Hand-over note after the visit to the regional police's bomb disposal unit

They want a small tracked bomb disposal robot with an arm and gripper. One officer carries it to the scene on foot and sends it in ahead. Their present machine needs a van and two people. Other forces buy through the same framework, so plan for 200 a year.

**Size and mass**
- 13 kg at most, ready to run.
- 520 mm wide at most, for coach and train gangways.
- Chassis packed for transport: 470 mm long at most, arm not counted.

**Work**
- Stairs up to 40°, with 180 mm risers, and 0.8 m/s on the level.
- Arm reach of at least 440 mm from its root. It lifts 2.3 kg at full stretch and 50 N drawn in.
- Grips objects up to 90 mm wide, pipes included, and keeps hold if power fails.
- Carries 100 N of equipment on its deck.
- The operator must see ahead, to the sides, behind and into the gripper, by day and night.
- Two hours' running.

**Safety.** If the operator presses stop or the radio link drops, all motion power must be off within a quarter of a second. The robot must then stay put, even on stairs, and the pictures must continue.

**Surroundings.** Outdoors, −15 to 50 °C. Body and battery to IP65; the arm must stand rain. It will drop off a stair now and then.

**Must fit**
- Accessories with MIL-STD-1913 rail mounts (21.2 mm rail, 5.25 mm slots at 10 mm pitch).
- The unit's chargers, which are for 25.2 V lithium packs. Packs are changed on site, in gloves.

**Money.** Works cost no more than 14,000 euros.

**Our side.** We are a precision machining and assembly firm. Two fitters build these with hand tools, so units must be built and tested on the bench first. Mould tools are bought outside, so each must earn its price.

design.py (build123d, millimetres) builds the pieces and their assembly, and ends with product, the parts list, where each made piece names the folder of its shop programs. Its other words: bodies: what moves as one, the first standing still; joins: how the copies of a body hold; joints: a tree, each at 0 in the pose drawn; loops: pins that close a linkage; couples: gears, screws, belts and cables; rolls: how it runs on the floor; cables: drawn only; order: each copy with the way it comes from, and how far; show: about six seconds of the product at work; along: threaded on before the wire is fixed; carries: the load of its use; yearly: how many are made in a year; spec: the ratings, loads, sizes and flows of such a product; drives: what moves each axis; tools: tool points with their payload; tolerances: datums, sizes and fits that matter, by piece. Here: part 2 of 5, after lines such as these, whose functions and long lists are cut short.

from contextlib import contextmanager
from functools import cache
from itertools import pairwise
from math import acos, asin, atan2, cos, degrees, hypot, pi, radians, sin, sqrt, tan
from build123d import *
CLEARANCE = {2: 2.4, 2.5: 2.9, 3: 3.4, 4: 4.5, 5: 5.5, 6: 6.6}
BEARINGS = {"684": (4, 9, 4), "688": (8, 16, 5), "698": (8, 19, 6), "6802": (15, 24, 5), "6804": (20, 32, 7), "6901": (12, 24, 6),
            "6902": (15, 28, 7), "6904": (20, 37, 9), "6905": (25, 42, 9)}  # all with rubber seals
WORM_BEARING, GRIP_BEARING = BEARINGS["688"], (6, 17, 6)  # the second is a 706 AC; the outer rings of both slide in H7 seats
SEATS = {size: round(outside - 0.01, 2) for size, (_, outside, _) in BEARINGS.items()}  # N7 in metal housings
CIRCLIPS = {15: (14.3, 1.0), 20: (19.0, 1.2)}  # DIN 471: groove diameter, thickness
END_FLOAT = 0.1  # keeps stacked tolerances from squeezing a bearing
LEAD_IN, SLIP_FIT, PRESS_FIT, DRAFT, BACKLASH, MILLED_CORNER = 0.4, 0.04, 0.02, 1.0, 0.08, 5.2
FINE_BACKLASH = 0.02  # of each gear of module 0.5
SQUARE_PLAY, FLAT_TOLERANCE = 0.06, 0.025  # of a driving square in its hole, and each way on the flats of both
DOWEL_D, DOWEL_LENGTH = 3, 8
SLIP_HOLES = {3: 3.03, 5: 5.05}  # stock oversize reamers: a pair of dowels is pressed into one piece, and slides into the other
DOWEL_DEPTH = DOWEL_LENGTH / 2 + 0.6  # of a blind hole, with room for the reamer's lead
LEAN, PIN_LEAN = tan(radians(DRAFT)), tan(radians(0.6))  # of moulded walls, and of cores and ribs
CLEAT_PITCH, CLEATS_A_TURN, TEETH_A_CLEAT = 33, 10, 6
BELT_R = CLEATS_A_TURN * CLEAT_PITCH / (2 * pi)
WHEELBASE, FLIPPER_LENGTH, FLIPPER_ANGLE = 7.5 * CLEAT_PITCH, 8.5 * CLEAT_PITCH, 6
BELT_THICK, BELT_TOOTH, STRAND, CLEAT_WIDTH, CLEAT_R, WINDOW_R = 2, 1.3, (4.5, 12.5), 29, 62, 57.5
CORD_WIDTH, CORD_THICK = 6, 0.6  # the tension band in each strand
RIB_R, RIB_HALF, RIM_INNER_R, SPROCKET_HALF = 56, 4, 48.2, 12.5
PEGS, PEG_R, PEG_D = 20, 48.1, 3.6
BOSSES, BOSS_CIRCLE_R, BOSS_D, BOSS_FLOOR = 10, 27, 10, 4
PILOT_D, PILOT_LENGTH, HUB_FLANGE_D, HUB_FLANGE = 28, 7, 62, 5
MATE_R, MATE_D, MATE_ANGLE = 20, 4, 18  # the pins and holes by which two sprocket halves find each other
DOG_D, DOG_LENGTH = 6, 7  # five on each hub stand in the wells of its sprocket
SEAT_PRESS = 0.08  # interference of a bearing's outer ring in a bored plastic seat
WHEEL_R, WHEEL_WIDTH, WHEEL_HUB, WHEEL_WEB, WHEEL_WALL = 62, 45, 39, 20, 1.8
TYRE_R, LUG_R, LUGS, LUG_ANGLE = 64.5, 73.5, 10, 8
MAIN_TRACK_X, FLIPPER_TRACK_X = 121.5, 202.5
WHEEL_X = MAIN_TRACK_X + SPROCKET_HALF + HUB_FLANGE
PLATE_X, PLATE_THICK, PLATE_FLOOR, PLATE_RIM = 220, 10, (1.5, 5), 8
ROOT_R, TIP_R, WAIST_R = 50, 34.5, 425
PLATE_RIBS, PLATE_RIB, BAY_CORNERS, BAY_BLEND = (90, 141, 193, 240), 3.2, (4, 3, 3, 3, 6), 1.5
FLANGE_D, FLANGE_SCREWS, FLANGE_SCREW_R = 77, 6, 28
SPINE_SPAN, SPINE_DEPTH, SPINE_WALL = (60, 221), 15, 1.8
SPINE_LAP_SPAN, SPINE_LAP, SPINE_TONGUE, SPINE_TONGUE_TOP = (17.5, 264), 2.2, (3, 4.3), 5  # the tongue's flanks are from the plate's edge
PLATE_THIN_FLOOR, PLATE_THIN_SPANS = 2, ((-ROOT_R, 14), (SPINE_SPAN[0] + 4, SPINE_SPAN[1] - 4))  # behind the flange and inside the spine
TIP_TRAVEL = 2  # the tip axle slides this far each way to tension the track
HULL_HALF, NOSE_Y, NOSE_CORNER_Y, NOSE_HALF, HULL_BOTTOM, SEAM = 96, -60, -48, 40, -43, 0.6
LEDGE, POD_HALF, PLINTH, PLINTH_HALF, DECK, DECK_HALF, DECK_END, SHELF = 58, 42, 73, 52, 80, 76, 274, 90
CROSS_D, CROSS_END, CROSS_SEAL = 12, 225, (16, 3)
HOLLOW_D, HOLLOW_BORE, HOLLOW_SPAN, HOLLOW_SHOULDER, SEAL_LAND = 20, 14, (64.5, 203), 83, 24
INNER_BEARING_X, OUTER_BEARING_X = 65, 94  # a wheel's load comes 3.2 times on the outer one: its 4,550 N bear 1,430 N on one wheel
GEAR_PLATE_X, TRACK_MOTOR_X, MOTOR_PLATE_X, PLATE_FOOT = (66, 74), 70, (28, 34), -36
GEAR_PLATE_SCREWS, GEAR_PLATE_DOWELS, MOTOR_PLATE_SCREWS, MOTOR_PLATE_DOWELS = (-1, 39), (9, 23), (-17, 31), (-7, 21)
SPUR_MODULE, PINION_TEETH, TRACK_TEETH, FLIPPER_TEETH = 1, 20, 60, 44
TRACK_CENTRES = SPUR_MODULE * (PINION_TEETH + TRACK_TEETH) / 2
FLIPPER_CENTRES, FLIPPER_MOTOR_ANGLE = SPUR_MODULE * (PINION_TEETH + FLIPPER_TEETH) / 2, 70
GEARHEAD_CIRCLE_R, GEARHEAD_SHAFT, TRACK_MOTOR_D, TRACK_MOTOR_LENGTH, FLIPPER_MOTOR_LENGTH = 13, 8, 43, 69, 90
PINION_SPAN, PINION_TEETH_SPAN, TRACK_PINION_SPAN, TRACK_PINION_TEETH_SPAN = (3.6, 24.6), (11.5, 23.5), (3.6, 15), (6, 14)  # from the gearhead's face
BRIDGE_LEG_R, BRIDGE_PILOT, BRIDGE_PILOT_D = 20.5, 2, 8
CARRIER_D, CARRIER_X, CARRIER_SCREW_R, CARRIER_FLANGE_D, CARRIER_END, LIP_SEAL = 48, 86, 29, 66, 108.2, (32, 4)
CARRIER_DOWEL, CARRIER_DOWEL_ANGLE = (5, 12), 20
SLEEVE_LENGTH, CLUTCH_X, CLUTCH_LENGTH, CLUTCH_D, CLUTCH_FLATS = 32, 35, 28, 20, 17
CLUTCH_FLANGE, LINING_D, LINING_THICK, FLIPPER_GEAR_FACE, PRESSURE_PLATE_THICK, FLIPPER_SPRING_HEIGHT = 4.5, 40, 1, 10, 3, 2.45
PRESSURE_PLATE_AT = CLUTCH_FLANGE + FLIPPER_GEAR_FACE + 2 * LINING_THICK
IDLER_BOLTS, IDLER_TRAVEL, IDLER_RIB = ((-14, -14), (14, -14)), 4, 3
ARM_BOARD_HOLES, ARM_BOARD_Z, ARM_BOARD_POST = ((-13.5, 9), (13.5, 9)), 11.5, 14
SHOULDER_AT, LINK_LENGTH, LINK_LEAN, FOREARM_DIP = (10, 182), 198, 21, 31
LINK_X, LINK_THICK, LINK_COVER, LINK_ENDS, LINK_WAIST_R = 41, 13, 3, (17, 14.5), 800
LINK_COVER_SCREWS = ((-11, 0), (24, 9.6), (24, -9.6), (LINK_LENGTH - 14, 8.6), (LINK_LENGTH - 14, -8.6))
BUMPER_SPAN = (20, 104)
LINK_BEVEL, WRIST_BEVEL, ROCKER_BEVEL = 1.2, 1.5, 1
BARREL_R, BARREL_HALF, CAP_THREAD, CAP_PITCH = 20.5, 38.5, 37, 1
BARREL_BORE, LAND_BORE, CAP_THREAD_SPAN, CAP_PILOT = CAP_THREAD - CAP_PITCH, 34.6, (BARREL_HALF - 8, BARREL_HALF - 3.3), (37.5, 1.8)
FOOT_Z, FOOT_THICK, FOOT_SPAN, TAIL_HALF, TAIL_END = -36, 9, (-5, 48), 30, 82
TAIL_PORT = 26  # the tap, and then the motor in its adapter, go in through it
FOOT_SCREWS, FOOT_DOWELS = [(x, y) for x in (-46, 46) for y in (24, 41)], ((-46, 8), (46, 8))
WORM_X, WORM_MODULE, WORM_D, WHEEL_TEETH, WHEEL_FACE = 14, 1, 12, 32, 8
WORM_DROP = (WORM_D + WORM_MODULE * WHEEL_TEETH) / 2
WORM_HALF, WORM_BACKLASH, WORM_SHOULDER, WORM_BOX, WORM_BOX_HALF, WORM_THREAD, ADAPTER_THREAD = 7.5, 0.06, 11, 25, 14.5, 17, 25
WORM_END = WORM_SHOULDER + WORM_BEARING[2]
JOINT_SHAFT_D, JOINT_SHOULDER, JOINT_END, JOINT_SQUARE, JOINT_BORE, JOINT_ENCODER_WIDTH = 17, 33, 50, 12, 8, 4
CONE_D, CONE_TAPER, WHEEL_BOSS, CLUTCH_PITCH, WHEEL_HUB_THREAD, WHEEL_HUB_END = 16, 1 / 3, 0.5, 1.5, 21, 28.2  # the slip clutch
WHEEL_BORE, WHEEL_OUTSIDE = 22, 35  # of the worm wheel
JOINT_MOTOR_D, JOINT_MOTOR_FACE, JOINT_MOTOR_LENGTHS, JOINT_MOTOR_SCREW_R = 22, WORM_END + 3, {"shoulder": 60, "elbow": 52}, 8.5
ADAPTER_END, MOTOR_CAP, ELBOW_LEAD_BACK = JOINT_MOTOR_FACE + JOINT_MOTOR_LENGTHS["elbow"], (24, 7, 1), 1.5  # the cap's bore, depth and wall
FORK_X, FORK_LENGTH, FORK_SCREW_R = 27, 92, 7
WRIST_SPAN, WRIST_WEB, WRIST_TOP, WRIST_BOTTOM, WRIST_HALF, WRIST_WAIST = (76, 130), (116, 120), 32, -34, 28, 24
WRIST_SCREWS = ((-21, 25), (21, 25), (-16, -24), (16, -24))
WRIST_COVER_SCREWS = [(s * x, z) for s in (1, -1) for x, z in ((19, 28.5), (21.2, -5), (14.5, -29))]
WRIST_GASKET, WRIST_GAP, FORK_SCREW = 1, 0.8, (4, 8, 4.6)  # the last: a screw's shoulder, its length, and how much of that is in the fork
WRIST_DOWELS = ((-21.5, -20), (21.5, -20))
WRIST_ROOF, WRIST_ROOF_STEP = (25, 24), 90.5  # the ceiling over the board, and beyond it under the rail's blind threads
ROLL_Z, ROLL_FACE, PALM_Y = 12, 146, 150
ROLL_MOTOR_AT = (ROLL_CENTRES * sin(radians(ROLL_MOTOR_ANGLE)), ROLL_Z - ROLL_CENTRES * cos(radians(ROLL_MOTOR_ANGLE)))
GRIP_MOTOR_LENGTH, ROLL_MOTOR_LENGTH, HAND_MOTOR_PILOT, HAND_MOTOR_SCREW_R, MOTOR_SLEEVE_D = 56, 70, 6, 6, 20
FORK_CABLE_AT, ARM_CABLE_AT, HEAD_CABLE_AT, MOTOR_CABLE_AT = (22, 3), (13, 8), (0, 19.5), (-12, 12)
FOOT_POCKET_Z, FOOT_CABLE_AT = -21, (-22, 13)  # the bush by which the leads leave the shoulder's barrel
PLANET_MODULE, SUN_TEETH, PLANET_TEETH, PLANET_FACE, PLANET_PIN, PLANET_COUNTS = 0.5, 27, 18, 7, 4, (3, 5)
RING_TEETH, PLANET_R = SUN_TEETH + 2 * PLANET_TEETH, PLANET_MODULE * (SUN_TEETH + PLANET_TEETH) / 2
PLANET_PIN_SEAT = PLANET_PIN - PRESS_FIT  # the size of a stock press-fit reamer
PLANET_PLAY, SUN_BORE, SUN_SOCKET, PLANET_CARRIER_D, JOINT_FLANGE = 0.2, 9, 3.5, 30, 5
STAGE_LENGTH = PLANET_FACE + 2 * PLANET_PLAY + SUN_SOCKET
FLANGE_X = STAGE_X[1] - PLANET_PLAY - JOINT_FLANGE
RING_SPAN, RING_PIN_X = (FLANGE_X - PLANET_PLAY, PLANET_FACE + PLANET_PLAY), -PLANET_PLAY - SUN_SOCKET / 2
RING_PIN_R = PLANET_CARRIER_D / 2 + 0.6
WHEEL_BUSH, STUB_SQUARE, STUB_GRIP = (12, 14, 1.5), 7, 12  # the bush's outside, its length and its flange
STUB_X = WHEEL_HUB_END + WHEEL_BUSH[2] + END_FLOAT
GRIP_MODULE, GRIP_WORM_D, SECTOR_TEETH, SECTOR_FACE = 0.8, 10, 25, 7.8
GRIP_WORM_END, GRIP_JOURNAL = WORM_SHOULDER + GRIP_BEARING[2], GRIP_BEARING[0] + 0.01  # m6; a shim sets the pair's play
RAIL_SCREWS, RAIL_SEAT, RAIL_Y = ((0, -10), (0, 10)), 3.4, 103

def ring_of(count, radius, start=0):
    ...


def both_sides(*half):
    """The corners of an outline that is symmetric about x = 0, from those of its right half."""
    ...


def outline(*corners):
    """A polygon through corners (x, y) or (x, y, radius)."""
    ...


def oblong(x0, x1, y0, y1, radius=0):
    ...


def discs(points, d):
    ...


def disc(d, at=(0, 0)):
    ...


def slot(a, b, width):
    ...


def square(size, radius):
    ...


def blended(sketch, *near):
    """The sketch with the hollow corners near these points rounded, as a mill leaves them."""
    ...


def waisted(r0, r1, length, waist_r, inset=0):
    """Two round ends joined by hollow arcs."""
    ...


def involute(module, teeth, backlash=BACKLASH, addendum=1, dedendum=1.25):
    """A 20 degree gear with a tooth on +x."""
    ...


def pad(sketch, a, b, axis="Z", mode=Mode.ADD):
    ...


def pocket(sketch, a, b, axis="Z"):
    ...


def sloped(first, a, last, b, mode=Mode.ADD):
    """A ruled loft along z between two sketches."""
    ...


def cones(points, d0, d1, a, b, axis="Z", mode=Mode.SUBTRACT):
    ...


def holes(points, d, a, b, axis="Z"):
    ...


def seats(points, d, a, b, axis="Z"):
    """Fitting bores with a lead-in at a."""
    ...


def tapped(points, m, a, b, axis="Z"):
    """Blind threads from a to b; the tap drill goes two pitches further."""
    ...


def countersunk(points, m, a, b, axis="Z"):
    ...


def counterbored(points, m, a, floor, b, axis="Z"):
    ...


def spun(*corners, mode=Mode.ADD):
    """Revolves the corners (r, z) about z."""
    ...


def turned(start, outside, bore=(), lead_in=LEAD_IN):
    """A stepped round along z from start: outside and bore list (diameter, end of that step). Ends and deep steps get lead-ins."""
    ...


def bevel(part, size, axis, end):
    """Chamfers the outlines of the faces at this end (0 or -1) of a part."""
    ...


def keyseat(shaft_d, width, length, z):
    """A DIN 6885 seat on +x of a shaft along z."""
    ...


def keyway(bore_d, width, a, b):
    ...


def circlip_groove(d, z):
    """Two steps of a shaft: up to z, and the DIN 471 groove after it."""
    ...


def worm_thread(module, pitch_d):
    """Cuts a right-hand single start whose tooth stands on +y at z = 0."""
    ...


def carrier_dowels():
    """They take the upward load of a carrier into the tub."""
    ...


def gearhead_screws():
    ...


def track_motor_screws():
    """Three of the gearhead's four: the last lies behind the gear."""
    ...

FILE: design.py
def make_gear_plate():
    """Holds a hollow shaft's inner bearing and its motor, and on the left the pinion bridge's legs; it is turned over for the other side."""
    thick, face, foot = GEAR_PLATE_X[1] - GEAR_PLATE_X[0], TRACK_MOTOR_X - GEAR_PLATE_X[0], -PLATE_FOOT
    (y0, y1), seat, legs = GEAR_PLATE_SCREWS, INNER_BEARING_X - GEAR_PLATE_X[0], bridge_legs(*FLIPPER_MOTOR_AT)
    with BuildPart() as plate:
        half = [(y1 + 5, foot, 3), (TRACK_CENTRES + 19, 9, 12)]
        pad(outline((-22.5, 9, 12), (legs[1][0] - 4.5, foot, 5.9), *half, *((x, -y, r) for x, y, r in reversed(half)), (y0 - 5, -foot, 3), (-22.5, -9, 12)), 0, thick)
        pad(disc(43), 0, seat - 1)
        seats([(0, 0)], SEATS["6904"], thick, seat)
        holes([(0, 0)], 33, seat - 1, seat)
        holes([(TRACK_CENTRES, 0)], 32.4, 0, face)
        seats([(TRACK_CENTRES, 0)], 16, face, thick)
        holes([(TRACK_CENTRES + x, y) for x, y in track_motor_screws()], CLEARANCE[3], face, thick)
        holes(legs, 4, 0, thick)
        holes(legs, BRIDGE_PILOT_D, 0, BRIDGE_PILOT + 0.2)
        for s in (1, -1):
            pocket(outline(*((x, s * y, 3.2) for x, y in ((3, 23.5), (19, 11), (32, 22), (23, 29.5), (3, 29.5)))), 0, thick)
            tapped([(y, thick / 2) for y in GEAR_PLATE_SCREWS], 3, s * foot, s * (foot - 7), "Y")
            holes([(y, thick / 2) for y in GEAR_PLATE_DOWELS], SLIP_HOLES[DOWEL_D], s * foot, s * (foot - DOWEL_DEPTH), "Y")
    return plate.part


FLIPPER_MOTOR_AT = ring_of(1, FLIPPER_CENTRES, FLIPPER_MOTOR_ANGLE)[0]


def bridge_legs(y=0, z=0):
    return [(y + s * BRIDGE_LEG_R, z) for s in (1, -1)]


def make_motor_plate():
    """Holds the flipper motor and the cross shaft's middle bush. Its foot reaches under the left track motor."""
    thick, (y, z), (y0, y1) = MOTOR_PLATE_X[1] - MOTOR_PLATE_X[0], FLIPPER_MOTOR_AT, MOTOR_PLATE_SCREWS
    with BuildPart() as plate:
        pad(outline((y0 - 5, PLATE_FOOT, 2), (y1 + 5, PLATE_FOOT, 2), (y1 + 5, -24, 2), (y1, -20), (y1, 20), (y + 27, z - 5, 6), (y + 27, z + 6, 6),
                    (y + 12, z + 15, 6), (y - 12, z + 15, 6), (y - 27, z + 6, 6), (-13, 0, 40), (y0 - 5, -27, 6)), 0, thick)
        holes([(TRACK_CENTRES, 0)], TRACK_MOTOR_D + 2, 0, thick)
        seats([(0, 0)], 14, thick, 0)
        seats([FLIPPER_MOTOR_AT], 16, thick, 0)
        counterbored([(y + u, z + v) for u, v in gearhead_screws()], 3, thick, 2.5, 0)
        holes(bridge_legs(y, z), CLEARANCE[4], 0, thick)
        holes(bridge_legs(y, z), BRIDGE_PILOT_D, thick, thick - BRIDGE_PILOT - 0.2)
        pocket(slot((-5, -21), (9, -21), 15), 0, thick)
        tapped([(u, thick / 2) for u in MOTOR_PLATE_SCREWS], 3, PLATE_FOOT, PLATE_FOOT + 7, "Y")
        holes([(u, thick / 2) for u in MOTOR_PLATE_DOWELS], SLIP_HOLES[DOWEL_D], PLATE_FOOT, PLATE_FOOT + DOWEL_DEPTH, "Y")
    return plate.part


def make_pinion_bridge():
    """Carries the flipper motor's shaft beyond its pinion, so that the gearhead takes only a third of the tooth force; z is from its face.
    Its legs are piloted in the motor plate and the left gear plate, and two long screws make the three one frame."""
    foot, head, under, end = MOTOR_PLATE_X[1] - MOTOR_PLATE_X[0], GEAR_PLATE_X[0] - MOTOR_PLATE_X[0], PINION_SPAN[1], BRIDGE_LEG_R + 5.5
    seat = under + BEARINGS["698"][2] + END_FLOAT
    with BuildPart() as bridge:
        pad(outline(*both_sides((0, -11.6, 14), (end, -4.5, 3), (end, 4.5, 3), (0, 13.5, 14))), under, seat + 1)
        pad(discs(bridge_legs(), 10), foot, head)
        pad(discs(bridge_legs(), BRIDGE_PILOT_D - SLIP_FIT), foot - BRIDGE_PILOT, head + BRIDGE_PILOT)
        for tips in (0, -1):
            bevel(bridge, LEAD_IN, Axis.Z, tips)
        holes([(0, 0)], SEATS["698"], under, seat)
        holes([(0, 0)], 16, under, seat + 1)
        holes(bridge_legs(), CLEARANCE[4], foot - BRIDGE_PILOT, head + BRIDGE_PILOT)
    return bridge.part


def hub_places():
    """Where the flanges of a side's two drive hubs begin."""
    return MAIN_TRACK_X + SPROCKET_HALF, FLIPPER_TRACK_X - SPROCKET_HALF - HUB_FLANGE


TRACK_GEAR_KEY_X = (GEAR_PLATE_X[1] + HOLLOW_SHOULDER) / 2


def make_hollow_shaft():
    """Thickest at its outer bearing; the lip seal runs on the hard-anodised land between that and the first hub."""
    (start, end), (journal, _, width), (first_hub, second_hub) = HOLLOW_SPAN, BEARINGS["6905"], hub_places()
    with BuildPart() as shaft:
        turned(start, [(HOLLOW_D, HOLLOW_SHOULDER), (23.5, OUTER_BEARING_X - 2), (28, OUTER_BEARING_X), (journal, OUTER_BEARING_X + width),
                       (SEAL_LAND, first_hub - PILOT_LENGTH), *circlip_groove(HOLLOW_D, second_hub + HUB_FLANGE + PILOT_LENGTH), (HOLLOW_D, end)],
               [(HOLLOW_BORE, end - CROSS_SEAL[1]), (CROSS_SEAL[0], end)])
        keyseat(HOLLOW_D, 3, 8, TRACK_GEAR_KEY_X)
        for x in hub_places():
            keyseat(HOLLOW_D, 3, 14, x + HUB_FLANGE / 2)
    return shaft.part


def make_track_gear(to_grind=0):
    width = HOLLOW_SHOULDER - GEAR_PLATE_X[1]
    with BuildPart() as gear:
        turned(0, [(26, width)], [(HOLLOW_D + SLIP_FIT - to_grind, width)], lead_in=0.2)
        pad(involute(SPUR_MODULE, TRACK_TEETH) - disc(24), 2.5, width - 0.5)
        holes(ring_of(8, 20, 22.5), 12, 0, width)
        keyway(HOLLOW_D, 3, 0, width)
    return gear.part


def pinion(span, teeth_span, to_grind):
    """Keyed on a gearhead's shaft; z is from the gearhead's face."""
    start, end = span
    with BuildPart() as gear:
        turned(start, [(14.5, end)], [(GEARHEAD_SHAFT - to_grind, end)], lead_in=0.3)
        pad(involute(SPUR_MODULE, PINION_TEETH) - disc(13), *teeth_span)
        keyway(GEARHEAD_SHAFT, 3, start, end)
    return gear.part


def make_pinion(to_grind=0):
    return pinion(PINION_SPAN, PINION_TEETH_SPAN, to_grind)


def make_track_pinion(to_grind=0):
    return pinion(TRACK_PINION_SPAN, TRACK_PINION_TEETH_SPAN, to_grind)


def make_carrier():
    """Clamped in the hull's seam and dowelled to the tub: the outer bearing, the lip seal and an O-ring."""
    seat, face, seal = OUTER_BEARING_X + BEARINGS["6905"][2] + 2 * END_FLOAT, HULL_HALF + 4, CARRIER_END - LIP_SEAL[1]
    with BuildPart() as carrier:
        turned(CARRIER_X, [(CARRIER_D - SLIP_FIT, HULL_HALF - 4), (CARRIER_D - 2.4, HULL_HALF - 1.9), (CARRIER_D - SLIP_FIT, HULL_HALF),
                           (CARRIER_FLANGE_D, face), (46, seat + 2.5), (36, CARRIER_END)],
               [(44, HULL_HALF - 5), (SEATS["6905"], seat), (38, seat + 0.3), (29, seal), (LIP_SEAL[0], CARRIER_END)])
        holes(ring_of(4, CARRIER_SCREW_R, 45), CLEARANCE[3], HULL_HALF, face)
        holes(carrier_dowels(), SLIP_HOLES[CARRIER_DOWEL[0]], HULL_HALF, face)
    return carrier.part


def make_sleeve():
    """Spaces a side's two drive hubs."""
    with BuildPart() as sleeve:
        turned(0, [(24, SLEEVE_LENGTH)], [(HOLLOW_D + 0.1, SLEEVE_LENGTH)])
    return sleeve.part


def make_cross_shaft():
    with BuildPart() as shaft:
        turned(-CROSS_END, [(CROSS_D, CROSS_END)])
        for s in (1, -1):
            tapped([(0, 0)], 5, s * CROSS_END, s * (CROSS_END - 12))
            keyseat(CROSS_D, 4, 18, s * (CROSS_END - 11))
        keyseat(CROSS_D, 4, 18, CLUTCH_X + CLUTCH_LENGTH / 2)
    return shaft.part


def make_clutch_hub():
    """The clutch runs in the gears' grease. Its flange is stepped to clear the left track motor."""
    with BuildPart() as hub:
        turned(0, [(17, 0.5), (36, CLUTCH_FLANGE - 1), (LINING_D, CLUTCH_FLANGE), (CLUTCH_D, CLUTCH_LENGTH)], [(CROSS_D + SLIP_FIT, CLUTCH_LENGTH)])
        pocket(disc(CLUTCH_D + 2) - oblong(-CLUTCH_D, CLUTCH_D, -CLUTCH_FLATS / 2, CLUTCH_FLATS / 2), CLUTCH_LENGTH, PRESSURE_PLATE_AT - 0.5)
        keyway(CROSS_D, 4, 0, CLUTCH_LENGTH)
    return hub.part


def make_pressure_plate():
    """Turns with the hub by its two flats, so that both linings carry torque and none reaches the nut."""
    half = CLUTCH_FLATS / 2 + 0.15
    with BuildPart() as plate:
        pad(disc(LINING_D) - (disc(CLUTCH_D + 0.3) & oblong(-CLUTCH_D, CLUTCH_D, -half, half)), 0, PRESSURE_PLATE_THICK)
    return plate.part


def make_flipper_gear():
    with BuildPart() as gear:
        turned(0, [(LINING_D, FLIPPER_GEAR_FACE)], [(CLUTCH_D + 0.15, FLIPPER_GEAR_FACE)])
        pad(involute(SPUR_MODULE, FLIPPER_TEETH) - disc(30), 0, FLIPPER_GEAR_FACE)
    return gear.part


# ---------------------------------------------------------------- Wheels and tracks

def boss_circle():
    return ring_of(BOSSES, BOSS_CIRCLE_R)


def hub(end, bore, blank):
    """Its five dogs drive the sprocket, whose screws go into them and only hold it on. blank: as turned, before pilot and dogs are milled."""
    with BuildPart() as body:
        turned(-PILOT_LENGTH, [(HUB_FLANGE_D, HUB_FLANGE), (PILOT_D - 0.2, end)], bore)
        if not blank:
            pocket(disc(HUB_FLANGE_D + 1) - disc(PILOT_D - 0.2), 0, -PILOT_LENGTH)
            pad(discs(boss_circle()[1::2], DOG_D), 0, -DOG_LENGTH)
            bevel(body, LEAD_IN, Axis.Z, 0)
            holes(boss_circle(), 3, -DOG_LENGTH, HUB_FLANGE)
            holes(ring_of(BOSSES, 20.5, 18), 9, 0, HUB_FLANGE)
    return body.part


def make_drive_hub(blank=False):
    """Takes a sprocket on one face and a wheel on the other."""
    end = HUB_FLANGE + PILOT_LENGTH
    with BuildPart() as body:
        add(hub(end, [(HOLLOW_D + SLIP_FIT, end)], blank))
        keyway(HOLLOW_D, 3, -PILOT_LENGTH, end)
    return body.part


def make_idler_hub(blank=False):
    end, seat, width = HUB_FLANGE + WHEEL_HUB - 6, SEATS["6901"], BEARINGS["6901"][2]
    return hub(end, [(seat, width - PILOT_LENGTH), (21, end - width), (seat, end)], blank)


def make_idler_axle(blank=False):
    """Its slotted foot slides along the hull to tension the main track."""
    shoulder, end = hub_places()[0] - PILOT_LENGTH, WHEEL_X + WHEEL_HUB - 6 + END_FLOAT
    with BuildPart() as axle:
        turned(HULL_HALF, [(56, HULL_HALF + 5), (19, shoulder - 2), (15.5, shoulder), (BEARINGS["6901"][0], end)], [(10, shoulder - 7), (0, end)])
        tapped([(0, 0)], 5, end, end - 12)
        if not blank:
            pocket(disc(60) - outline(*both_sides((27, -21), (27, -5), (9, 12, 8))), HULL_HALF, HULL_HALF + 5)
            for y, z in IDLER_BOLTS:
                pocket(slot((y - IDLER_TRAVEL, z), (y + IDLER_TRAVEL, z), CLEARANCE[5]), HULL_HALF, HULL_HALF + 5)
    return axle.part


def make_sprocket_half(stock=0):
    """Two halves back to back make a sprocket: a guide rib between two toothed lands. stock: left in the seat for boring.
    Glass-filled polypropylene takes up no water, and 35 degrees change its pitch by 0.2 %; the teeth's 0.75 of play allow 0.45 %."""
    root, tip, teeth = BELT_R - BELT_THICK / 2 - BELT_TOOTH, BELT_R - BELT_THICK / 2, CLEATS_A_TURN * TEETH_A_CLEAT
    flank = [(root, -1.55), (tip, -0.75), (tip, 0.75), (root, 1.55)]
    seat = (PILOT_D - SEAT_PRESS) / 2 - stock  # grips a 6902 bearing at the flipper's tip, and slips over a hub's pilot elsewhere
    toothed = lambda less: outline(*(ring_of(1, r - less, 360 * k / teeth + a)[0] for k in range(teeth) for r, a in flank))
    with BuildPart() as spoke:
        with BuildSketch():
            SlotArc(Edge.make_three_point_arc((BOSS_CIRCLE_R + 3, 0), (39.5, 2.6), (47.4, 10.8)), 2.2)
        extrude(amount=SPROCKET_HALF - 3, dir=(0, 0, 1), taper=DRAFT)
    with BuildPart() as half:
        sloped(toothed(0), RIB_HALF, toothed(0.1), SPROCKET_HALF)
        spun((RIM_INNER_R - 1, 0), (RIB_R, 0), (RIB_R - 0.2, RIB_HALF, 1), (RIM_INNER_R - 1, RIB_HALF))
        spun((RIM_INNER_R + 1.8, 0), (RIB_R - 1.6, 0), (RIB_R - 1.7, 2.4), (RIM_INNER_R + 1.9, 2.4), mode=Mode.SUBTRACT)  # cored
        cones([(0, 0)], 2 * RIM_INNER_R, 2 * RIM_INNER_R + 0.4, 0, SPROCKET_HALF)
        # The pegs stay inside the teeth so that the mould opens
        cones(ring_of(PEGS, PEG_R), PEG_D, PEG_D - 0.4, 0, SPROCKET_HALF + 3, mode=Mode.ADD)
        add([Rot(0, 0, 360 * k / BOSSES) * spoke.part for k in range(BOSSES)])
        spun((12.5, 0), (BOSS_CIRCLE_R + 1, 0), (BOSS_CIRCLE_R + 0.9, 1.6), (16.6, 1.6), (16.4, SPROCKET_HALF), (seat + LEAD_IN, SPROCKET_HALF),
             (seat, SPROCKET_HALF - LEAD_IN),
             (seat, SPROCKET_HALF - PILOT_LENGTH), (12.6, SPROCKET_HALF - PILOT_LENGTH))
        cones(boss_circle(), BOSS_D + 2 * SPROCKET_HALF * LEAN, BOSS_D, 0, SPROCKET_HALF, mode=Mode.ADD)
        holes(boss_circle(), 4, 0, BOSS_FLOOR)
        cones(boss_circle(), 6.2, 6.5, BOSS_FLOOR, SPROCKET_HALF)
        # Turned over, each half takes the other's two pins, which centre it and set its teeth in line
        cones(ring_of(2, MATE_R, MATE_ANGLE), MATE_D - 0.2, MATE_D - 0.3, 0, -2, mode=Mode.ADD)
        holes(ring_of(2, MATE_R, -MATE_ANGLE), MATE_D, 0, 1.6)
    return half.part


def along_track(length, run):
    """The place at this run along a track's pitch line, from the top of the wheel at the origin: x along it, y outward."""
    bend = pi * BELT_R
    run %= 2 * (length + bend)
    if run > length + bend:
        return Location((length, 0, 0), (0, 0, 180)) * along_track(length, run - length - bend)
    return Location((min(run, length), 0, 0), (0, 0, -degrees(max(run - length, 0) / BELT_R))) * Pos(0, BELT_R, 0)


def make_track_cord(length):
    """An endless woven band on the pitch line, which keeps a strand from stretching."""
    with BuildPart() as cord:
        pad(slot((0, 0), (length, 0), 2 * BELT_R + CORD_THICK) - slot((0, 0), (length, 0), 2 * BELT_R - CORD_THICK), -CORD_WIDTH / 2, CORD_WIDTH / 2)
    return cord.part


def cord_places():
    return [Pos(0, 0, s * sum(STRAND) / 2) for s in (1, -1)]


def track(length, first_cleat):
    """Two toothed strands, bridged by cleats that straddle the sprockets' rib."""
    cord = make_track_cord(length)
    cleats, step = round(2 * length / CLEAT_PITCH) + CLEATS_A_TURN, CLEAT_PITCH / TEETH_A_CLEAT
    inner, high = -BELT_THICK / 2, CLEAT_R - BELT_R
    tooth = [(-1.7, inner), (-0.95, inner - BELT_TOOTH), (0.95, inner - BELT_TOOTH), (1.7, inner)]
    teeth = [tuple((along_track(length, (k + 0.5) * step + u) * Pos(0, v, 0)).position)[:2] for k in range(cleats * TEETH_A_CLEAT) for u, v in tooth]
    with BuildPart() as cleat:
        pad(outline((-3.6, 0), (3.6, 0), (3.6, 1), (2.4, high, 0.8), (-2.4, high, 0.8), (-3.6, 1)), -CLEAT_WIDTH / 2, CLEAT_WIDTH / 2)
        pocket(oblong(-5, 5, -1, WINDOW_R - BELT_R), -STRAND[0], STRAND[0])
    with BuildPart() as belt:
        # Notches from the mandrel's noses, on which the cords lie in the mould
        noses = Sketch([along_track(length, k * CLEAT_PITCH + step) * oblong(-0.5, 0.5, inner - 0.5, 0).face() for k in range(cleats)])
        strand = slot((0, 0), (length, 0), 2 * BELT_R + BELT_THICK) - outline(*teeth) - (noses & slot((0, 0), (length, 0), 2 * BELT_R - CORD_THICK))
        for s in (1, -1):
            pad(strand, s * STRAND[0], s * STRAND[1])
        add([along_track(length, first_cleat + k * CLEAT_PITCH) * cleat.part for k in range(cleats)])
        add([place * cord for place in cord_places()], mode=Mode.SUBTRACT)
    return belt.part


def make_main_track():
    return track(WHEELBASE, 21)


def make_flipper_track():
    return track(FLIPPER_LENGTH, 19)


def make_wheel():
    """A thin drum on a web, with a hollow hub that stands out to the open side."""
    wall, web = WHEEL_WALL, WHEEL_WEB
    bore, inner = PILOT_D / 2, WHEEL_R - wall - 0.5
    with BuildPart() as wheel:
        spun((bore, 0), (bore + 1.8, 0), (bore + 2.6, WHEEL_HUB - wall), (30, WHEEL_HUB - wall), (30.7, web - wall), (inner, web - wall),
             (inner + web * LEAN, 0), (WHEEL_R - web * PIN_LEAN, 0), (WHEEL_R, web),
             (WHEEL_R - 0.3, WHEEL_WIDTH), (inner + 0.5, WHEEL_WIDTH), (inner, web, 1), (32.6, web, 1), (32, WHEEL_HUB, 1.5), (bore + 0.5, WHEEL_HUB))
        cones(boss_circle()[::2], BOSS_D - 0.8, BOSS_D, 0, WHEEL_HUB - wall, mode=Mode.ADD)
        holes(boss_circle()[::2], CLEARANCE[3], 0, BOSS_FLOOR)
        cones(boss_circle()[::2], 6, 6.7, BOSS_FLOOR, WHEEL_HUB)
        holes(boss_circle()[1::2], 3.4, WHEEL_HUB - wall, WHEEL_HUB)
    return wheel.part


def make_tyre():
    with BuildPart() as tyre:
        for k in range(LUGS):
            pad(Rot(0, 0, 360 * k / LUGS) * outline((TYRE_R - 2, -6), (LUG_R + 1, -2.4), (LUG_R + 1, 2.4), (TYRE_R - 2, 6)), 0, WHEEL_WIDTH)
        spun((WHEEL_R, 0), (LUG_R - 5, 0), (LUG_R, 9, 15), (LUG_R, WHEEL_WIDTH - 9, 15), (LUG_R - 5, WHEEL_WIDTH), (WHEEL_R, WHEEL_WIDTH), mode=Mode.INTERSECT)
        spun((WHEEL_R - 0.2, 0), (TYRE_R, 0, 1), (TYRE_R, WHEEL_WIDTH, 1), (WHEEL_R - 0.2, WHEEL_WIDTH))
    return tyre.part


# ---------------------------------------------------------------- Flippers

def flipper_outline(inset=0):
    return waisted(ROOT_R, TIP_R, FLIPPER_LENGTH, WAIST_R, inset)


def flange_screws():
    return ring_of(FLANGE_SCREWS, FLANGE_SCREW_R, 30)


def flipper_bay(k, inset):
    start, end = (-ROOT_R, *PLATE_RIBS, FLIPPER_LENGTH + TIP_R)[k:k + 2]
    ribs = start + PLATE_RIB / 2 + inset, end - PLATE_RIB / 2 - inset
    with BuildSketch() as bay:
        add(flipper_outline(PLATE_RIM + inset) & oblong(*ribs, -ROOT_R, ROOT_R))
        fillet([corner for corner in bay.vertices() if min(abs(corner.X - x) for x in ribs) < 0.01], BAY_CORNERS[k])
    return bay.sketch


def make_flipper_plate():
    back, floor = PLATE_FLOOR
    tip = (FLIPPER_LENGTH - TIP_TRAVEL, 0), (FLIPPER_LENGTH + TIP_TRAVEL, 0)
    with BuildPart() as plate:
        sloped(flipper_outline(), 0, flipper_outline(0.4), PLATE_THICK)
        fillet(plate.edges().group_by(Axis.Z)[-1], 2.5)
        with BuildPart(mode=Mode.SUBTRACT):  # the bays between rim and ribs
            for k in range(len(BAY_CORNERS)):
                with BuildPart() as bay:
                    sloped(flipper_bay(k, 0.4), floor, flipper_bay(k, 0), PLATE_THICK)
                    fillet(bay.edges().group_by(Axis.Z)[0], BAY_BLEND)
            collar = outline((FLANGE_D / 2 + 0.5, floor), (FLANGE_D / 2 + 4.3, floor), (FLANGE_D / 2 + 3.9, PLATE_THICK), (FLANGE_D / 2 + 0.9, PLATE_THICK))
            revolve(Rot(0, 0, -70) * (Plane.XZ * collar), Axis.Z, 140, mode=Mode.SUBTRACT)
        # The back and the rim are cored out
        sloped(flipper_outline(2.6), 0, flipper_outline(2.7), back, Mode.SUBTRACT)
        with BuildPart(mode=Mode.SUBTRACT):
            sloped(flipper_outline(2.9), back, flipper_outline(3.1), PLATE_THICK - 3)
            sloped(flipper_outline(6.1), back, flipper_outline(5.9), PLATE_THICK - 3, Mode.SUBTRACT)
        thin = floor - PLATE_THIN_FLOOR
        for span in PLATE_THIN_SPANS:
            pocket(flipper_outline(4.5) & oblong(*span, -60, 60), back, thin)
        cones(flange_screws(), 9.1, 8.6, thin, -3, mode=Mode.ADD)
        holes(flange_screws(), 5, floor, -3)
        cones([(0, 0)], 33.2, 33.4, back, floor)
        sloped(slot(*tip, 12.2), back, slot(*tip, 12.4), floor, Mode.SUBTRACT)
    return plate.part

def make_flipper_spine():
    """Bonded on, it closes the plate's inner side to a box between the two sprockets."""
    def section(z, inset, end):
        return Plane.XY.offset(z) * (flipper_outline(inset) & oblong(SPINE_SPAN[0] + end, SPINE_SPAN[1] - end, -60, 60))
    back, top, (outer, inner), (start, stop) = PLATE_FLOOR[0], SPINE_TONGUE_TOP, SPINE_TONGUE, SPINE_LAP_SPAN
    low = back - SPINE_LAP
    with BuildPart() as spine:
        loft([section(0, 0.4, 0), section(-SPINE_DEPTH, 6.5, 12)], ruled=True)
        fillet(spine.edges().group_by(Axis.Z)[0], 2)
        # A lap at each end doubles the plate's floor behind the sprocket, and a tongue is bonded in the groove of each rim
        with BuildPart():
            sloped(flipper_outline(outer), low, flipper_outline(outer + 0.15), top)
            sloped(flipper_outline(inner), back, flipper_outline(inner - 0.05), top, Mode.SUBTRACT)
            sloped(oblong(start, stop, -60, 60), low, oblong(start + 0.2, stop - 0.2, -60, 60), top, Mode.INTERSECT)
            holes(flange_screws(), 10, low, back)
            holes([(FLIPPER_LENGTH - TIP_TRAVEL, 0)], 38, low, back)
        with BuildPart(mode=Mode.SUBTRACT) as core:  # its corners are rounded with half the wall
            loft([section(z, inset, 2.3 - 0.8 * z) for z, inset in ((back, inner), (-5, inner + 0.1), (SPINE_WALL - SPINE_DEPTH, 7.8))], ruled=True)
            floor, *sides, _ = core.edges().group_by(Axis.Z)
            fillet(floor + sides[0] + sides[-1], SPINE_WALL / 2)
    return spine.part


def make_flipper_flange():
    face = PLATE_X + PLATE_FLOOR[1]
    with BuildPart() as flange:
        turned(HOLLOW_SPAN[1] + 1.2, [(22, face - 4), (33, face), (FLANGE_D, face + 4)], [(CROSS_D + SLIP_FIT, CROSS_END), (29, face + 4)])
        keyway(CROSS_D, 4, HOLLOW_SPAN[1], CROSS_END)
        holes(flange_screws(), CLEARANCE[4], face, face + 4)
        holes(flange_screws(), 8, face + 2, face + 4)
    return flange.part


def make_tip_axle():
    """From the middle of the tip sprocket outward."""
    back, floor = (PLATE_X + z - FLIPPER_TRACK_X for z in PLATE_FLOOR)
    d = BEARINGS["6902"][0]
    with BuildPart() as axle:
        turned(-SPROCKET_HALF - 3, [*circlip_groove(d, -SPROCKET_HALF - CIRCLIPS[d][1] - 0.1), (d, SPROCKET_HALF), (18.5, SPROCKET_HALF + 2), (36, back),
                                    (12, floor - 0.4)], [(10, 2), (0, floor - 0.4)])
        tapped([(0, 0)], 6, floor - 0.4, floor - 13)
    return axle.part


def make_tip_cap():
    with BuildPart() as cap:
        turned(0, [(38, 2.5), (15, 4.5)], [(CLEARANCE[6], 4.5)])
    return cap.part


# ---------------------------------------------------------------- Shoulder and elbow

def joint_bores(worm_x, threaded):
    """The barrel's bore, with a land that stops the ring and holds the encoder, and a pilot and thread for a cap at each end.
    Under it lies the worm's bore, along y, with threads for its cap and for the motor's adapter."""
    side, worm = 1 if worm_x > 0 else -1, [(worm_x, -WORM_DROP)]
    holes([(0, 0)], LAND_BORE, -BARREL_HALF, BARREL_HALF, "X")
    holes([(0, 0)], BARREL_BORE, side * BARREL_HALF, side * RING_SPAN[0], "X")
    holes([(0, 0)], BARREL_BORE, -side * BARREL_HALF, side * (RING_SPAN[0] - JOINT_ENCODER_WIDTH), "X")
    holes(worm, WORM_BEARING[1], -WORM_BOX, WORM_BOX, "Y")
    holes(worm, ADAPTER_THREAD - 1, WORM_END, WORM_BOX, "Y")
    for s in (1, -1):
        holes([(0, 0)], CAP_PILOT[0], s * BARREL_HALF, s * (BARREL_HALF - CAP_PILOT[1] - 0.2), "X")
    if threaded:
        holes(worm, WORM_THREAD, -WORM_BOX, -WORM_END - 1, "Y")
        holes(worm, ADAPTER_THREAD, WORM_BOX, WORM_END + 2, "Y")
        for s in (1, -1):
            holes([(0, 0)], CAP_THREAD, s * BARREL_HALF, s * (CAP_THREAD_SPAN[0] - 1), "X")


def make_shoulder_housing(threaded=True):
    """The barrel is milled from its ends, and so has no raised rims."""
    top, block_end = FOOT_Z + FOOT_THICK, WORM_BOX + 9
    with BuildPart() as housing:
        pad(blended(disc(2 * BARREL_R) + oblong(-15, block_end, FOOT_Z, -1), (-15, -14), (BARREL_R, -1)), -BARREL_HALF, BARREL_HALF, "X")
        pad(outline(*both_sides((BARREL_HALF, WORM_BOX), (BARREL_HALF, block_end), (TAIL_HALF, block_end, MILLED_CORNER),
                                (TAIL_HALF, TAIL_END, 2))), FOOT_Z, -1)
        pad(oblong(-PLINTH_HALF, PLINTH_HALF, *FOOT_SPAN, 3), FOOT_Z, top)
        pad(oblong(-BARREL_R, 0, FOOT_Z, 0), WORM_X - 13, WORM_X + 13, "X")
        pad(disc(25, (WORM_X, -WORM_DROP)), -WORM_BOX, 0, "Y")
        # From below: pockets under the caps and the ring, the motor's room, and the hole for the leads' bush, which closes the barrel
        r, side, wall, land = MILLED_CORNER, TAIL_HALF - 2.2, 1 - CAP_THREAD_SPAN[0], RING_SPAN[0] - 2.5
        for x0, x1, y1 in ((WORM_X + 11, BARREL_HALF - 2.5, WORM_END - 2), (2.5 - BARREL_HALF, -10, WORM_BOX + 4)):
            pocket(oblong(x0, x1, -11, y1, r), FOOT_Z, FOOT_POCKET_Z)
        pocket(oblong(-side, side, WORM_BOX, TAIL_END - 3, r), FOOT_Z, -4)
        pocket(outline((wall, -11, r), (3.5, -11, r), (3.5, 11, r), (-1, 16, r), (-1, WORM_BOX + 6), (land - 1, WORM_BOX + 6), (wall, 10)), FOOT_Z,
               -RING_PIN_R - DOWEL_LENGTH)
        joint_bores(WORM_X, threaded)
        holes([FOOT_CABLE_AT], 8, FOOT_Z, 0)
        holes([(RING_PIN_X, 0)], DOWEL_D, FOOT_Z, -RING_PIN_R)
        holes([(WORM_X, -WORM_DROP)], TAIL_PORT, WORM_BOX, TAIL_END, "Y")
        holes(FOOT_SCREWS, CLEARANCE[5], FOOT_Z, top)
        seats(FOOT_DOWELS, 4, FOOT_Z, top)
    return housing.part


def planet_pins(stage):
    return ring_of(PLANET_COUNTS[stage], PLANET_R)


def joint_shaft_blank():
    end = STUB_X + STUB_GRIP
    with BuildPart() as blank:
        turned(-JOINT_END, [(BEARINGS["6802"][0], -JOINT_SHOULDER), (JOINT_SHAFT_D, FLANGE_X), (PLANET_CARRIER_D, FLANGE_X + JOINT_FLANGE),
                            (SUN_BORE - SLIP_FIT, end)], [(JOINT_BORE, FLANGE_X - JOINT_ENCODER_WIDTH), (0, end)])
    return blank.part


def make_joint_shaft():
    """Its flange carries the second stage's planets; the suns and the worm wheel turn on its thin half, which ends in the stub."""
    window = (4.5 - JOINT_SHOULDER, FLANGE_X - JOINT_ENCODER_WIDTH - 3.5)
    with BuildPart() as shaft:
        add(joint_shaft_blank())
        holes(planet_pins(1), PLANET_PIN_SEAT, FLANGE_X, FLANGE_X + JOINT_FLANGE)
        pocket(disc(20) - square(JOINT_SQUARE - SQUARE_PLAY, 3.2), -JOINT_END, -LINK_X)
        pocket(disc(20) - square(STUB_SQUARE + PRESS_FIT, 1.3), STUB_X + STUB_GRIP, STUB_X)
        pocket(slot(*((0, z) for z in window), 6.5), 0, JOINT_SHAFT_D, "X")  # the cable's window
    return shaft.part


def stub_bore():
    return square(STUB_SQUARE, 1.2)


def make_joint_stub():
    """Pressed on the joint's shaft once the gears are on it: the second journal, and the square for the left link bar."""
    with BuildPart() as stub:
        add(joint_stub_blank())
        pocket(stub_bore(), STUB_X, JOINT_END)
        pocket(disc(20) - square(JOINT_SQUARE - SQUARE_PLAY, 3.2), JOINT_END, LINK_X)
    return stub.part


def joint_stub_blank():
    return make_round(STUB_X, [(JOINT_SHAFT_D, JOINT_SHOULDER), (BEARINGS["6802"][0], JOINT_END)], [(STUB_SQUARE - 0.2, JOINT_END)])


def ring_teeth():
    """What the broach leaves open; the ring's teeth are shortened so that they clear the planets' roots."""
    return involute(PLANET_MODULE, RING_TEETH, -FINE_BACKLASH, 1.25, 0.8)


def make_ring_gear():
    """Bonded and pinned in the barrel; the pin's hole lies between the two stages."""
    with BuildPart() as ring:
        turned(RING_SPAN[0], [(BARREL_BORE - SLIP_FIT, RING_SPAN[1])], [(PLANET_CARRIER_D, RING_SPAN[1])], lead_in=0)
        chamfer([e for e in ring.edges().filter_by(GeomType.CIRCLE) if e.radius > LAND_BORE / 2], 0.3)
        holes([(0, RING_PIN_X)], DOWEL_D, 0, BARREL_R, "X")
        pocket(ring_teeth(), *RING_SPAN)
    return ring.part


def make_planet(to_grind=0):
    with BuildPart() as gear:
        pad(involute(PLANET_MODULE, PLANET_TEETH, FINE_BACKLASH) - disc(PLANET_PIN + SLIP_FIT - to_grind), 0, PLANET_FACE)
    return gear.part


def make_sun(to_grind=0):
    """Its teeth run on as a spline into the hub or carrier that drives it."""
    with BuildPart() as gear:
        pad(involute(PLANET_MODULE, SUN_TEETH, FINE_BACKLASH) - disc(SUN_BORE - to_grind), END_FLOAT - PLANET_PLAY, STAGE_LENGTH - PLANET_PLAY)
    return gear.part


def sun_socket():
    return involute(PLANET_MODULE, SUN_TEETH, FINE_BACKLASH - SLIP_FIT, 1.1, 0.7)


def make_planet_carrier():
    """Carries the first stage's planets and the second stage's sun."""
    with BuildPart() as carrier:
        pad(disc(PLANET_CARRIER_D) - sun_socket(), 0, SUN_SOCKET)
        holes(planet_pins(0), PLANET_PIN_SEAT, 0, SUN_SOCKET)
    return carrier.part


def wheel_hub_blank():
    """Two disc springs press the worm wheel's bronze ring onto its 1:3 cone: that is the slip clutch."""
    small, length = WORM_X + WHEEL_FACE / 2, WHEEL_FACE + 0.6
    big, bore = (CONE_D + length * CONE_TAPER) / 2, WHEEL_BUSH[0] / 2
    with BuildPart() as blank:
        spun((bore, RING_SPAN[1]), (big, RING_SPAN[1]), (big, small - length), (CONE_D / 2, small), (CONE_D / 2, WHEEL_HUB_END - 0.8),
             (CONE_D / 2 - 0.8, WHEEL_HUB_END), (bore, WHEEL_HUB_END))
    return blank.part


def make_wheel_hub():
    with BuildPart() as hub:
        add(wheel_hub_blank())
        pocket(sun_socket(), RING_SPAN[1], RING_SPAN[1] + SUN_SOCKET)
    return hub.part


def worm_blank(module, pitch_d, shoulder_d, journal, end):
    """The thread's ends are bevelled down to the shoulders, so that they leave no feather edge."""
    tip, shoulder, seat = pitch_d / 2 + module, shoulder_d / 2, journal / 2
    half = [(tip, WORM_HALF - tip + shoulder), (shoulder, WORM_HALF), (shoulder, WORM_SHOULDER), (seat, WORM_SHOULDER), (seat, end - 0.3),
            (seat - 0.3, end), (0, end)]
    with BuildPart() as blank:
        spun(*half, *((r, -z) for r, z in reversed(half)))
    return blank.part


def joint_worm_blank(to_grind=0):
    return worm_blank(WORM_MODULE, WORM_D, 9.3, WORM_BEARING[0] + to_grind, WORM_END)


def grip_worm_blank(to_grind=0):
    return worm_blank(GRIP_MODULE, GRIP_WORM_D, 7.8, GRIP_JOURNAL + to_grind, GRIP_WORM_END)


def make_joint_worm():
    with BuildPart() as worm:
        add(joint_worm_blank())
        worm_thread(WORM_MODULE, WORM_D)
        pocket(oblong(-1.5, 1.5, -5, 5), WORM_END, WORM_END - 4)  # takes the motor's tang
    return worm.part


def make_grip_worm():
    with BuildPart() as worm:
        add(grip_worm_blank())
        worm_thread(GRIP_MODULE, GRIP_WORM_D)
        pocket(oblong(-1, 1, -5, 5), GRIP_WORM_END, GRIP_WORM_END - 3.5)  # takes the motor's tang
    return worm.part


def make_clutch_cone():
    """Pressed into the worm wheel up to its collar, on which the disc springs bear."""
    half, end, small, seat = WHEEL_FACE / 2, WHEEL_FACE / 2 + WHEEL_BOSS, CONE_D + 0.1, WHEEL_BORE / 2 + PRESS_FIT
    with BuildPart() as cone:
        spun(((CONE_D + WHEEL_FACE * CONE_TAPER) / 2, -half), (seat - 0.3, -half), (seat, 0.3 - half), (seat, half), (seat + 1, half), (seat + 1, end),
             (small / 2, end), (small / 2, half - (small - CONE_D) / CONE_TAPER))
    return cone.part


def throat_section(z):
    """The worm wheel's teeth this far from their middle: each gap is what the worm's thread sweeps as it rolls past."""
    lead, pitch_r, worm_r = pi * WORM_MODULE, WORM_MODULE * WHEEL_TEETH / 2, WORM_D / 2
    crest = worm_r + 1.25 * WORM_MODULE
    root, tip = WORM_DROP - sqrt(crest ** 2 - z ** 2), min(WHEEL_OUTSIDE / 2, WORM_DROP - sqrt((worm_r - WORM_MODULE) ** 2 - z ** 2))

    def gap_edge(r, way):
        def swept(angle):
            depth = WORM_DROP - r * cos(angle)
            thread = way * (lead / 4 + BACKLASH / 2 - (hypot(depth, z) - worm_r) * tan(radians(20))) + lead * atan2(z, depth) / (2 * pi)
            return way * (angle - (r * sin(angle) - thread) / pitch_r)
        reach = acos(min(1, root / r))
        return way * max(swept(reach * k / 20) for k in range(-20, 21))

    flanks = [[(r, degrees(gap_edge(r, way))) for r in (tip, (tip + root) / 2, root + 0.02)] for way in (-1, 1)]
    with BuildSketch() as sketch:
        with BuildLine():
            for k in range(WHEEL_TEETH):
                near, far, following = ([ring_of(1, r, angle + 360 * (n + 0.5) / WHEEL_TEETH)[0] for r, angle in flanks[side]]
                                        for n, side in ((k, 0), (k, 1), (k + 1, 0)))
                ThreePointArc(*near)
                Line(near[2], far[2])
                ThreePointArc(*reversed(far))
                Line(far[0], following[0])
        make_face()
    return Plane.XY.offset(z) * sketch.sketch


def make_worm_wheel():
    """Bought with its throat, so that it bears on the worm along lines. It takes an eleventh of the joint's torque: 215 MPa on its flanks."""
    with BuildPart() as wheel:
        loft([throat_section(k * WHEEL_FACE / 4) for k in range(-2, 3)], ruled=True)
        holes([(0, 0)], WHEEL_BORE, -WHEEL_FACE, WHEEL_FACE)
    return wheel.part


def make_joint_cap():
    """Screws into an end of a barrel, where its pilot centres it, and holds the output bearing."""
    seat = JOINT_SHOULDER + BEARINGS["6802"][2] + END_FLOAT
    with BuildPart() as cap:
        turned(CAP_THREAD_SPAN[0], [(CAP_THREAD, CAP_THREAD_SPAN[1]), (CAP_THREAD - 1.5, BARREL_HALF - CAP_PILOT[1]), (CAP_PILOT[0] - SLIP_FIT, BARREL_HALF),
                                    (2 * BARREL_R - 1, LINK_X - 0.5)],
               [(BEARINGS["6802"][1], seat), (20, seat + 0.5), (15.4, LINK_X - 0.5)])
        holes(ring_of(2, 14.8), 3, LINK_X - 0.5, BARREL_HALF - 1.5)  # for a pin spanner
    return cap.part


def make_worm_cap():
    """Takes the play out of the worm's bearings, so its flange stands clear of the housing."""
    with BuildPart() as cap:
        turned(WORM_END, [(WORM_THREAD - 1.3, WORM_END + 2), (WORM_THREAD, WORM_BOX - 1.6), (WORM_THREAD - 1.5, WORM_BOX + 0.3), (24, WORM_BOX + 3)],
               [(13, WORM_BOX - 3), (0, WORM_BOX + 3)], lead_in=0.3)
        holes([(0, 0)], 9, WORM_BOX + 3, WORM_BOX + 1)
        holes(ring_of(2, 8), 2.5, WORM_BOX + 3, WORM_BOX)  # for a pin spanner
    return cap.part


def joint_motor_screws():
    return ring_of(3, JOINT_MOTOR_SCREW_R)


def make_motor_adapter():
    """A cup round the motor. A tube spanner, slid over the motor, turns it by the notches in its rim."""
    end = ADAPTER_END
    with BuildPart() as adapter:
        turned(WORM_END, [(ADAPTER_THREAD - 1 - SLIP_FIT, JOINT_MOTOR_FACE), (ADAPTER_THREAD, WORM_BOX), (ADAPTER_THREAD - 0.6, end)], lead_in=0.3)
        seats([(0, 0)], JOINT_MOTOR_D + 0.1, end, JOINT_MOTOR_FACE)
        holes([(0, 0)], 12, WORM_END, JOINT_MOTOR_FACE)
        countersunk(joint_motor_screws(), 2, WORM_END, JOINT_MOTOR_FACE)
        pocket(oblong(-2.6, 2.6, -ADAPTER_THREAD, ADAPTER_THREAD), end, end - 3)
    return adapter.part


def make_motor_sleeve():
    """A can in the wrist's cover, over the roll motor's tail and its lead; z is from the cover's inner face."""
    end = WRIST_SPAN[0] - WRIST_WEB[0] + ROLL_MOTOR_LENGTH + 1.5
    with BuildPart() as sleeve:
        turned(0, [(MOTOR_SLEEVE_D - 0.1, 2), (MOTOR_SLEEVE_D + 2, 3), (MOTOR_SLEEVE_D, end + 1)], [(18.4, end), (0, end + 1)], lead_in=0.2)
    return sleeve.part


def link_outline(inset=0):
    return waisted(*LINK_ENDS, LINK_LENGTH, LINK_WAIST_R, inset)


def link_ends():
    return [(0, 0), (LINK_LENGTH, 0)]


def link_hollow():
    """Between the cover's screws."""
    with BuildSketch() as hollow:
        add(link_outline(2.5) & oblong(28, LINK_LENGTH - 18, -20, 20))
        fillet(hollow.vertices(), MILLED_CORNER)
    return hollow.sketch


def make_link_bar():
    """x runs from the shoulder to the elbow, z outward."""
    with BuildPart() as bar:
        pad(link_outline(), 0, LINK_THICK)
        bevel(bar, LINK_BEVEL, Axis.Z, 0)
        for x, _ in link_ends():
            pocket(Pos(x, 0) * square(JOINT_SQUARE, 3.1), 0, LINK_THICK)
        # The cable's channel
        pocket(slot(*link_ends(), 8.4), LINK_THICK, LINK_THICK - 4.5)
        pocket(link_hollow(), LINK_THICK, 2)
        for x, _ in link_ends():
            holes([(x, 4.5)], 4, 0, LINK_ENDS[0] + 1, "Y")
        tapped(LINK_COVER_SCREWS, 2, LINK_THICK, LINK_THICK - 6)
    return bar.part


def make_link_cover():
    with BuildPart() as cover:
        loft([link_outline(0.2), Plane.XY.offset(LINK_COVER) * link_outline(2.2)], ruled=True)
        pocket(slot(*link_ends(), 8), 0, 1.3)
        countersunk(LINK_COVER_SCREWS, 2, LINK_COVER, 0)
    return cover.part


def make_link_bumper():
    """A rubber fender on the back of a link bar."""
    edge = lambda grow: link_outline(-grow) & oblong(*BUMPER_SPAN, 0, 40)
    with BuildPart() as bumper:
        pad(edge(3.5) - link_outline() + (edge(6) - link_outline() & oblong(BUMPER_SPAN[1] - 14, BUMPER_SPAN[1], 0, 40)), 0, 8)
    return bumper.part


# ---------------------------------------------------------------- Forearm and wrist; y runs from the elbow to the gripper

def fork_screws():
    return [(FORK_LENGTH + y, z) for y, z in ring_of(3, FORK_SCREW_R, 180)]


def make_forearm(threaded=True):
    """The elbow's barrel and worm box, with two bars that hold the wrist by three fitted screws each."""
    side = blended(disc(2 * BARREL_R) + waisted(13, 14, FORK_LENGTH, 400), (16, 12), (16, -12))
    with BuildPart() as forearm:
        pad(side, -BARREL_HALF, BARREL_HALF, "X")
        pocket(oblong(-FORK_X, FORK_X, WORM_BOX, 2 * FORK_LENGTH), -BARREL_R, BARREL_R)
        box = oblong(-BARREL_R, WORM_BOX, -WORM_DROP - WORM_BOX_HALF, 0)
        pad(box, -FORK_X, WORM_BOX_HALF - WORM_X, "X")
        pad(blended(side + box, (WORM_BOX, -12)), -WORM_BOX_HALF - WORM_X, -FORK_X, "X")
        pad(disc(25, (-WORM_X, -WORM_DROP)), -WORM_BOX, 0, "Y")
        joint_bores(-WORM_X, threaded)
        holes([(-RING_PIN_X, 0)], DOWEL_D, RING_PIN_R, WORM_BOX, "Y")
        holes([FORK_CABLE_AT], 8, 0, WORM_BOX, "Y")
        for s in (1, -1):
            holes(fork_screws(), FORK_SCREW[0], s * BARREL_HALF, s * FORK_X, "X")
            holes(fork_screws(), 6.5, s * BARREL_HALF, s * (FORK_X + FORK_SCREW[2]), "X")
            pocket(slot((32, 0), (71, 0), 16), s * BARREL_HALF, s * (FORK_X + 2.5), "X")
    return forearm.part


def make_forearm_cover():
    with BuildPart() as cover:
        pad(waisted(13, 14, FORK_LENGTH, 400, 1) - disc(2 * BARREL_R + 1), 0, 1.5)
        holes(fork_screws(), 6.5, 0, 1.5)  # the wrist's screws are reached with the cover in place
    return cover.part


def wrist_outline(half):
    return outline(*both_sides((half - 8, WRIST_BOTTOM, 3), (half, WRIST_BOTTOM + half - 12, 4), (half, WRIST_TOP - 4 + (half < WRIST_HALF) * 2, 2),
                               (half - 4 + (half < WRIST_HALF) * 2, WRIST_TOP, 2)))


def hand_motor_screws(x=0, z=0):
    return [(x + u, z + v) for u, v in ring_of(3, HAND_MOTOR_SCREW_R, 90)]


def rail_screws():
    return [(x, RAIL_Y + y) for x, y in RAIL_SCREWS]


def wrist_room(top=WRIST_ROOF[0]):
    """For the board, the slip ring and the roll motor."""
    return outline(*both_sides((9, -31, 5), (11, -25, 5), (21, -20, 5), (18.5, -8, 5), (18.5, 8, 5), (21.5, 14, 5), (21.5, top, 5)))


def make_wrist_housing():
    back, front, (web, gears) = WRIST_SPAN[0] + WRIST_GAP, WRIST_SPAN[1], WRIST_WEB
    with BuildPart() as housing:
        pad(wrist_outline(WRIST_WAIST), back, web, "Y")
        pad(wrist_outline(WRIST_HALF), web, front, "Y")
        pad(disc(32, (FORK_LENGTH + 1, 0)), -FORK_X + 0.05, FORK_X - 0.05, "X")
        pocket(wrist_room(), back, WRIST_ROOF_STEP, "Y")
        pocket(wrist_room(WRIST_ROOF[1]), back, web, "Y")
        # Before the web lies the room for the gears
        pocket(outline(*both_sides((11, -31, 5), (11, -19, 3), (25, -15, 5), (25, 19, 4), (16.5, 21, 3), (13, 30.5, 4))), front, gears, "Y")
        seats([(0, ROLL_Z)], 12.5, gears, web, "Y")
        holes([ROLL_MOTOR_AT], HAND_MOTOR_PILOT, gears, web, "Y")
        counterbored(hand_motor_screws(*ROLL_MOTOR_AT), 2, gears, gears - 2.2, web, "Y")
        holes(WRIST_DOWELS, DOWEL_D, front, front - DOWEL_DEPTH, "Y")
        tapped(WRIST_SCREWS, 3, front, front - 8, "Y")
        tapped(WRIST_COVER_SCREWS, 2.5, back, back + 6, "Y")
        for s in (1, -1):
            holes(fork_screws(), 3, s * FORK_X, s * 18, "X")
            holes(fork_screws(), FORK_SCREW[0], s * FORK_X, s * (FORK_X + FORK_SCREW[2] - FORK_SCREW[1] - 0.6), "X")
        tapped(rail_screws(), 3, WRIST_TOP, WRIST_TOP - 5.4)
    return housing.part


def make_wrist_cover():
    with BuildPart() as cover:
        pad(wrist_outline(WRIST_WAIST), 0, 2)
        holes(WRIST_COVER_SCREWS, CLEARANCE[2.5], 0, 2)
        holes([ARM_CABLE_AT, HEAD_CABLE_AT, MOTOR_CABLE_AT], 8, 0, 2)  # a plug passes each, and a split grommet then grips its lead
        holes([ROLL_MOTOR_AT], MOTOR_SLEEVE_D, 0, 2)
        holes(arm_board_posts(), 4.2, 0, 2)
    return cover.part


def make_wrist_gasket():
    """Silicone sheet under the wrist's cover, squeezed by a fifth."""
    with BuildPart() as gasket:
        pad(wrist_outline(WRIST_WAIST) - wrist_room(), -WRIST_GASKET / 2, WRIST_GASKET / 2)
        holes(WRIST_COVER_SCREWS, 2.6, -1, 1)
    return gasket.part


def arm_board_posts():
    return [(x, ARM_BOARD_Z + z) for x, z in ARM_BOARD_HOLES]
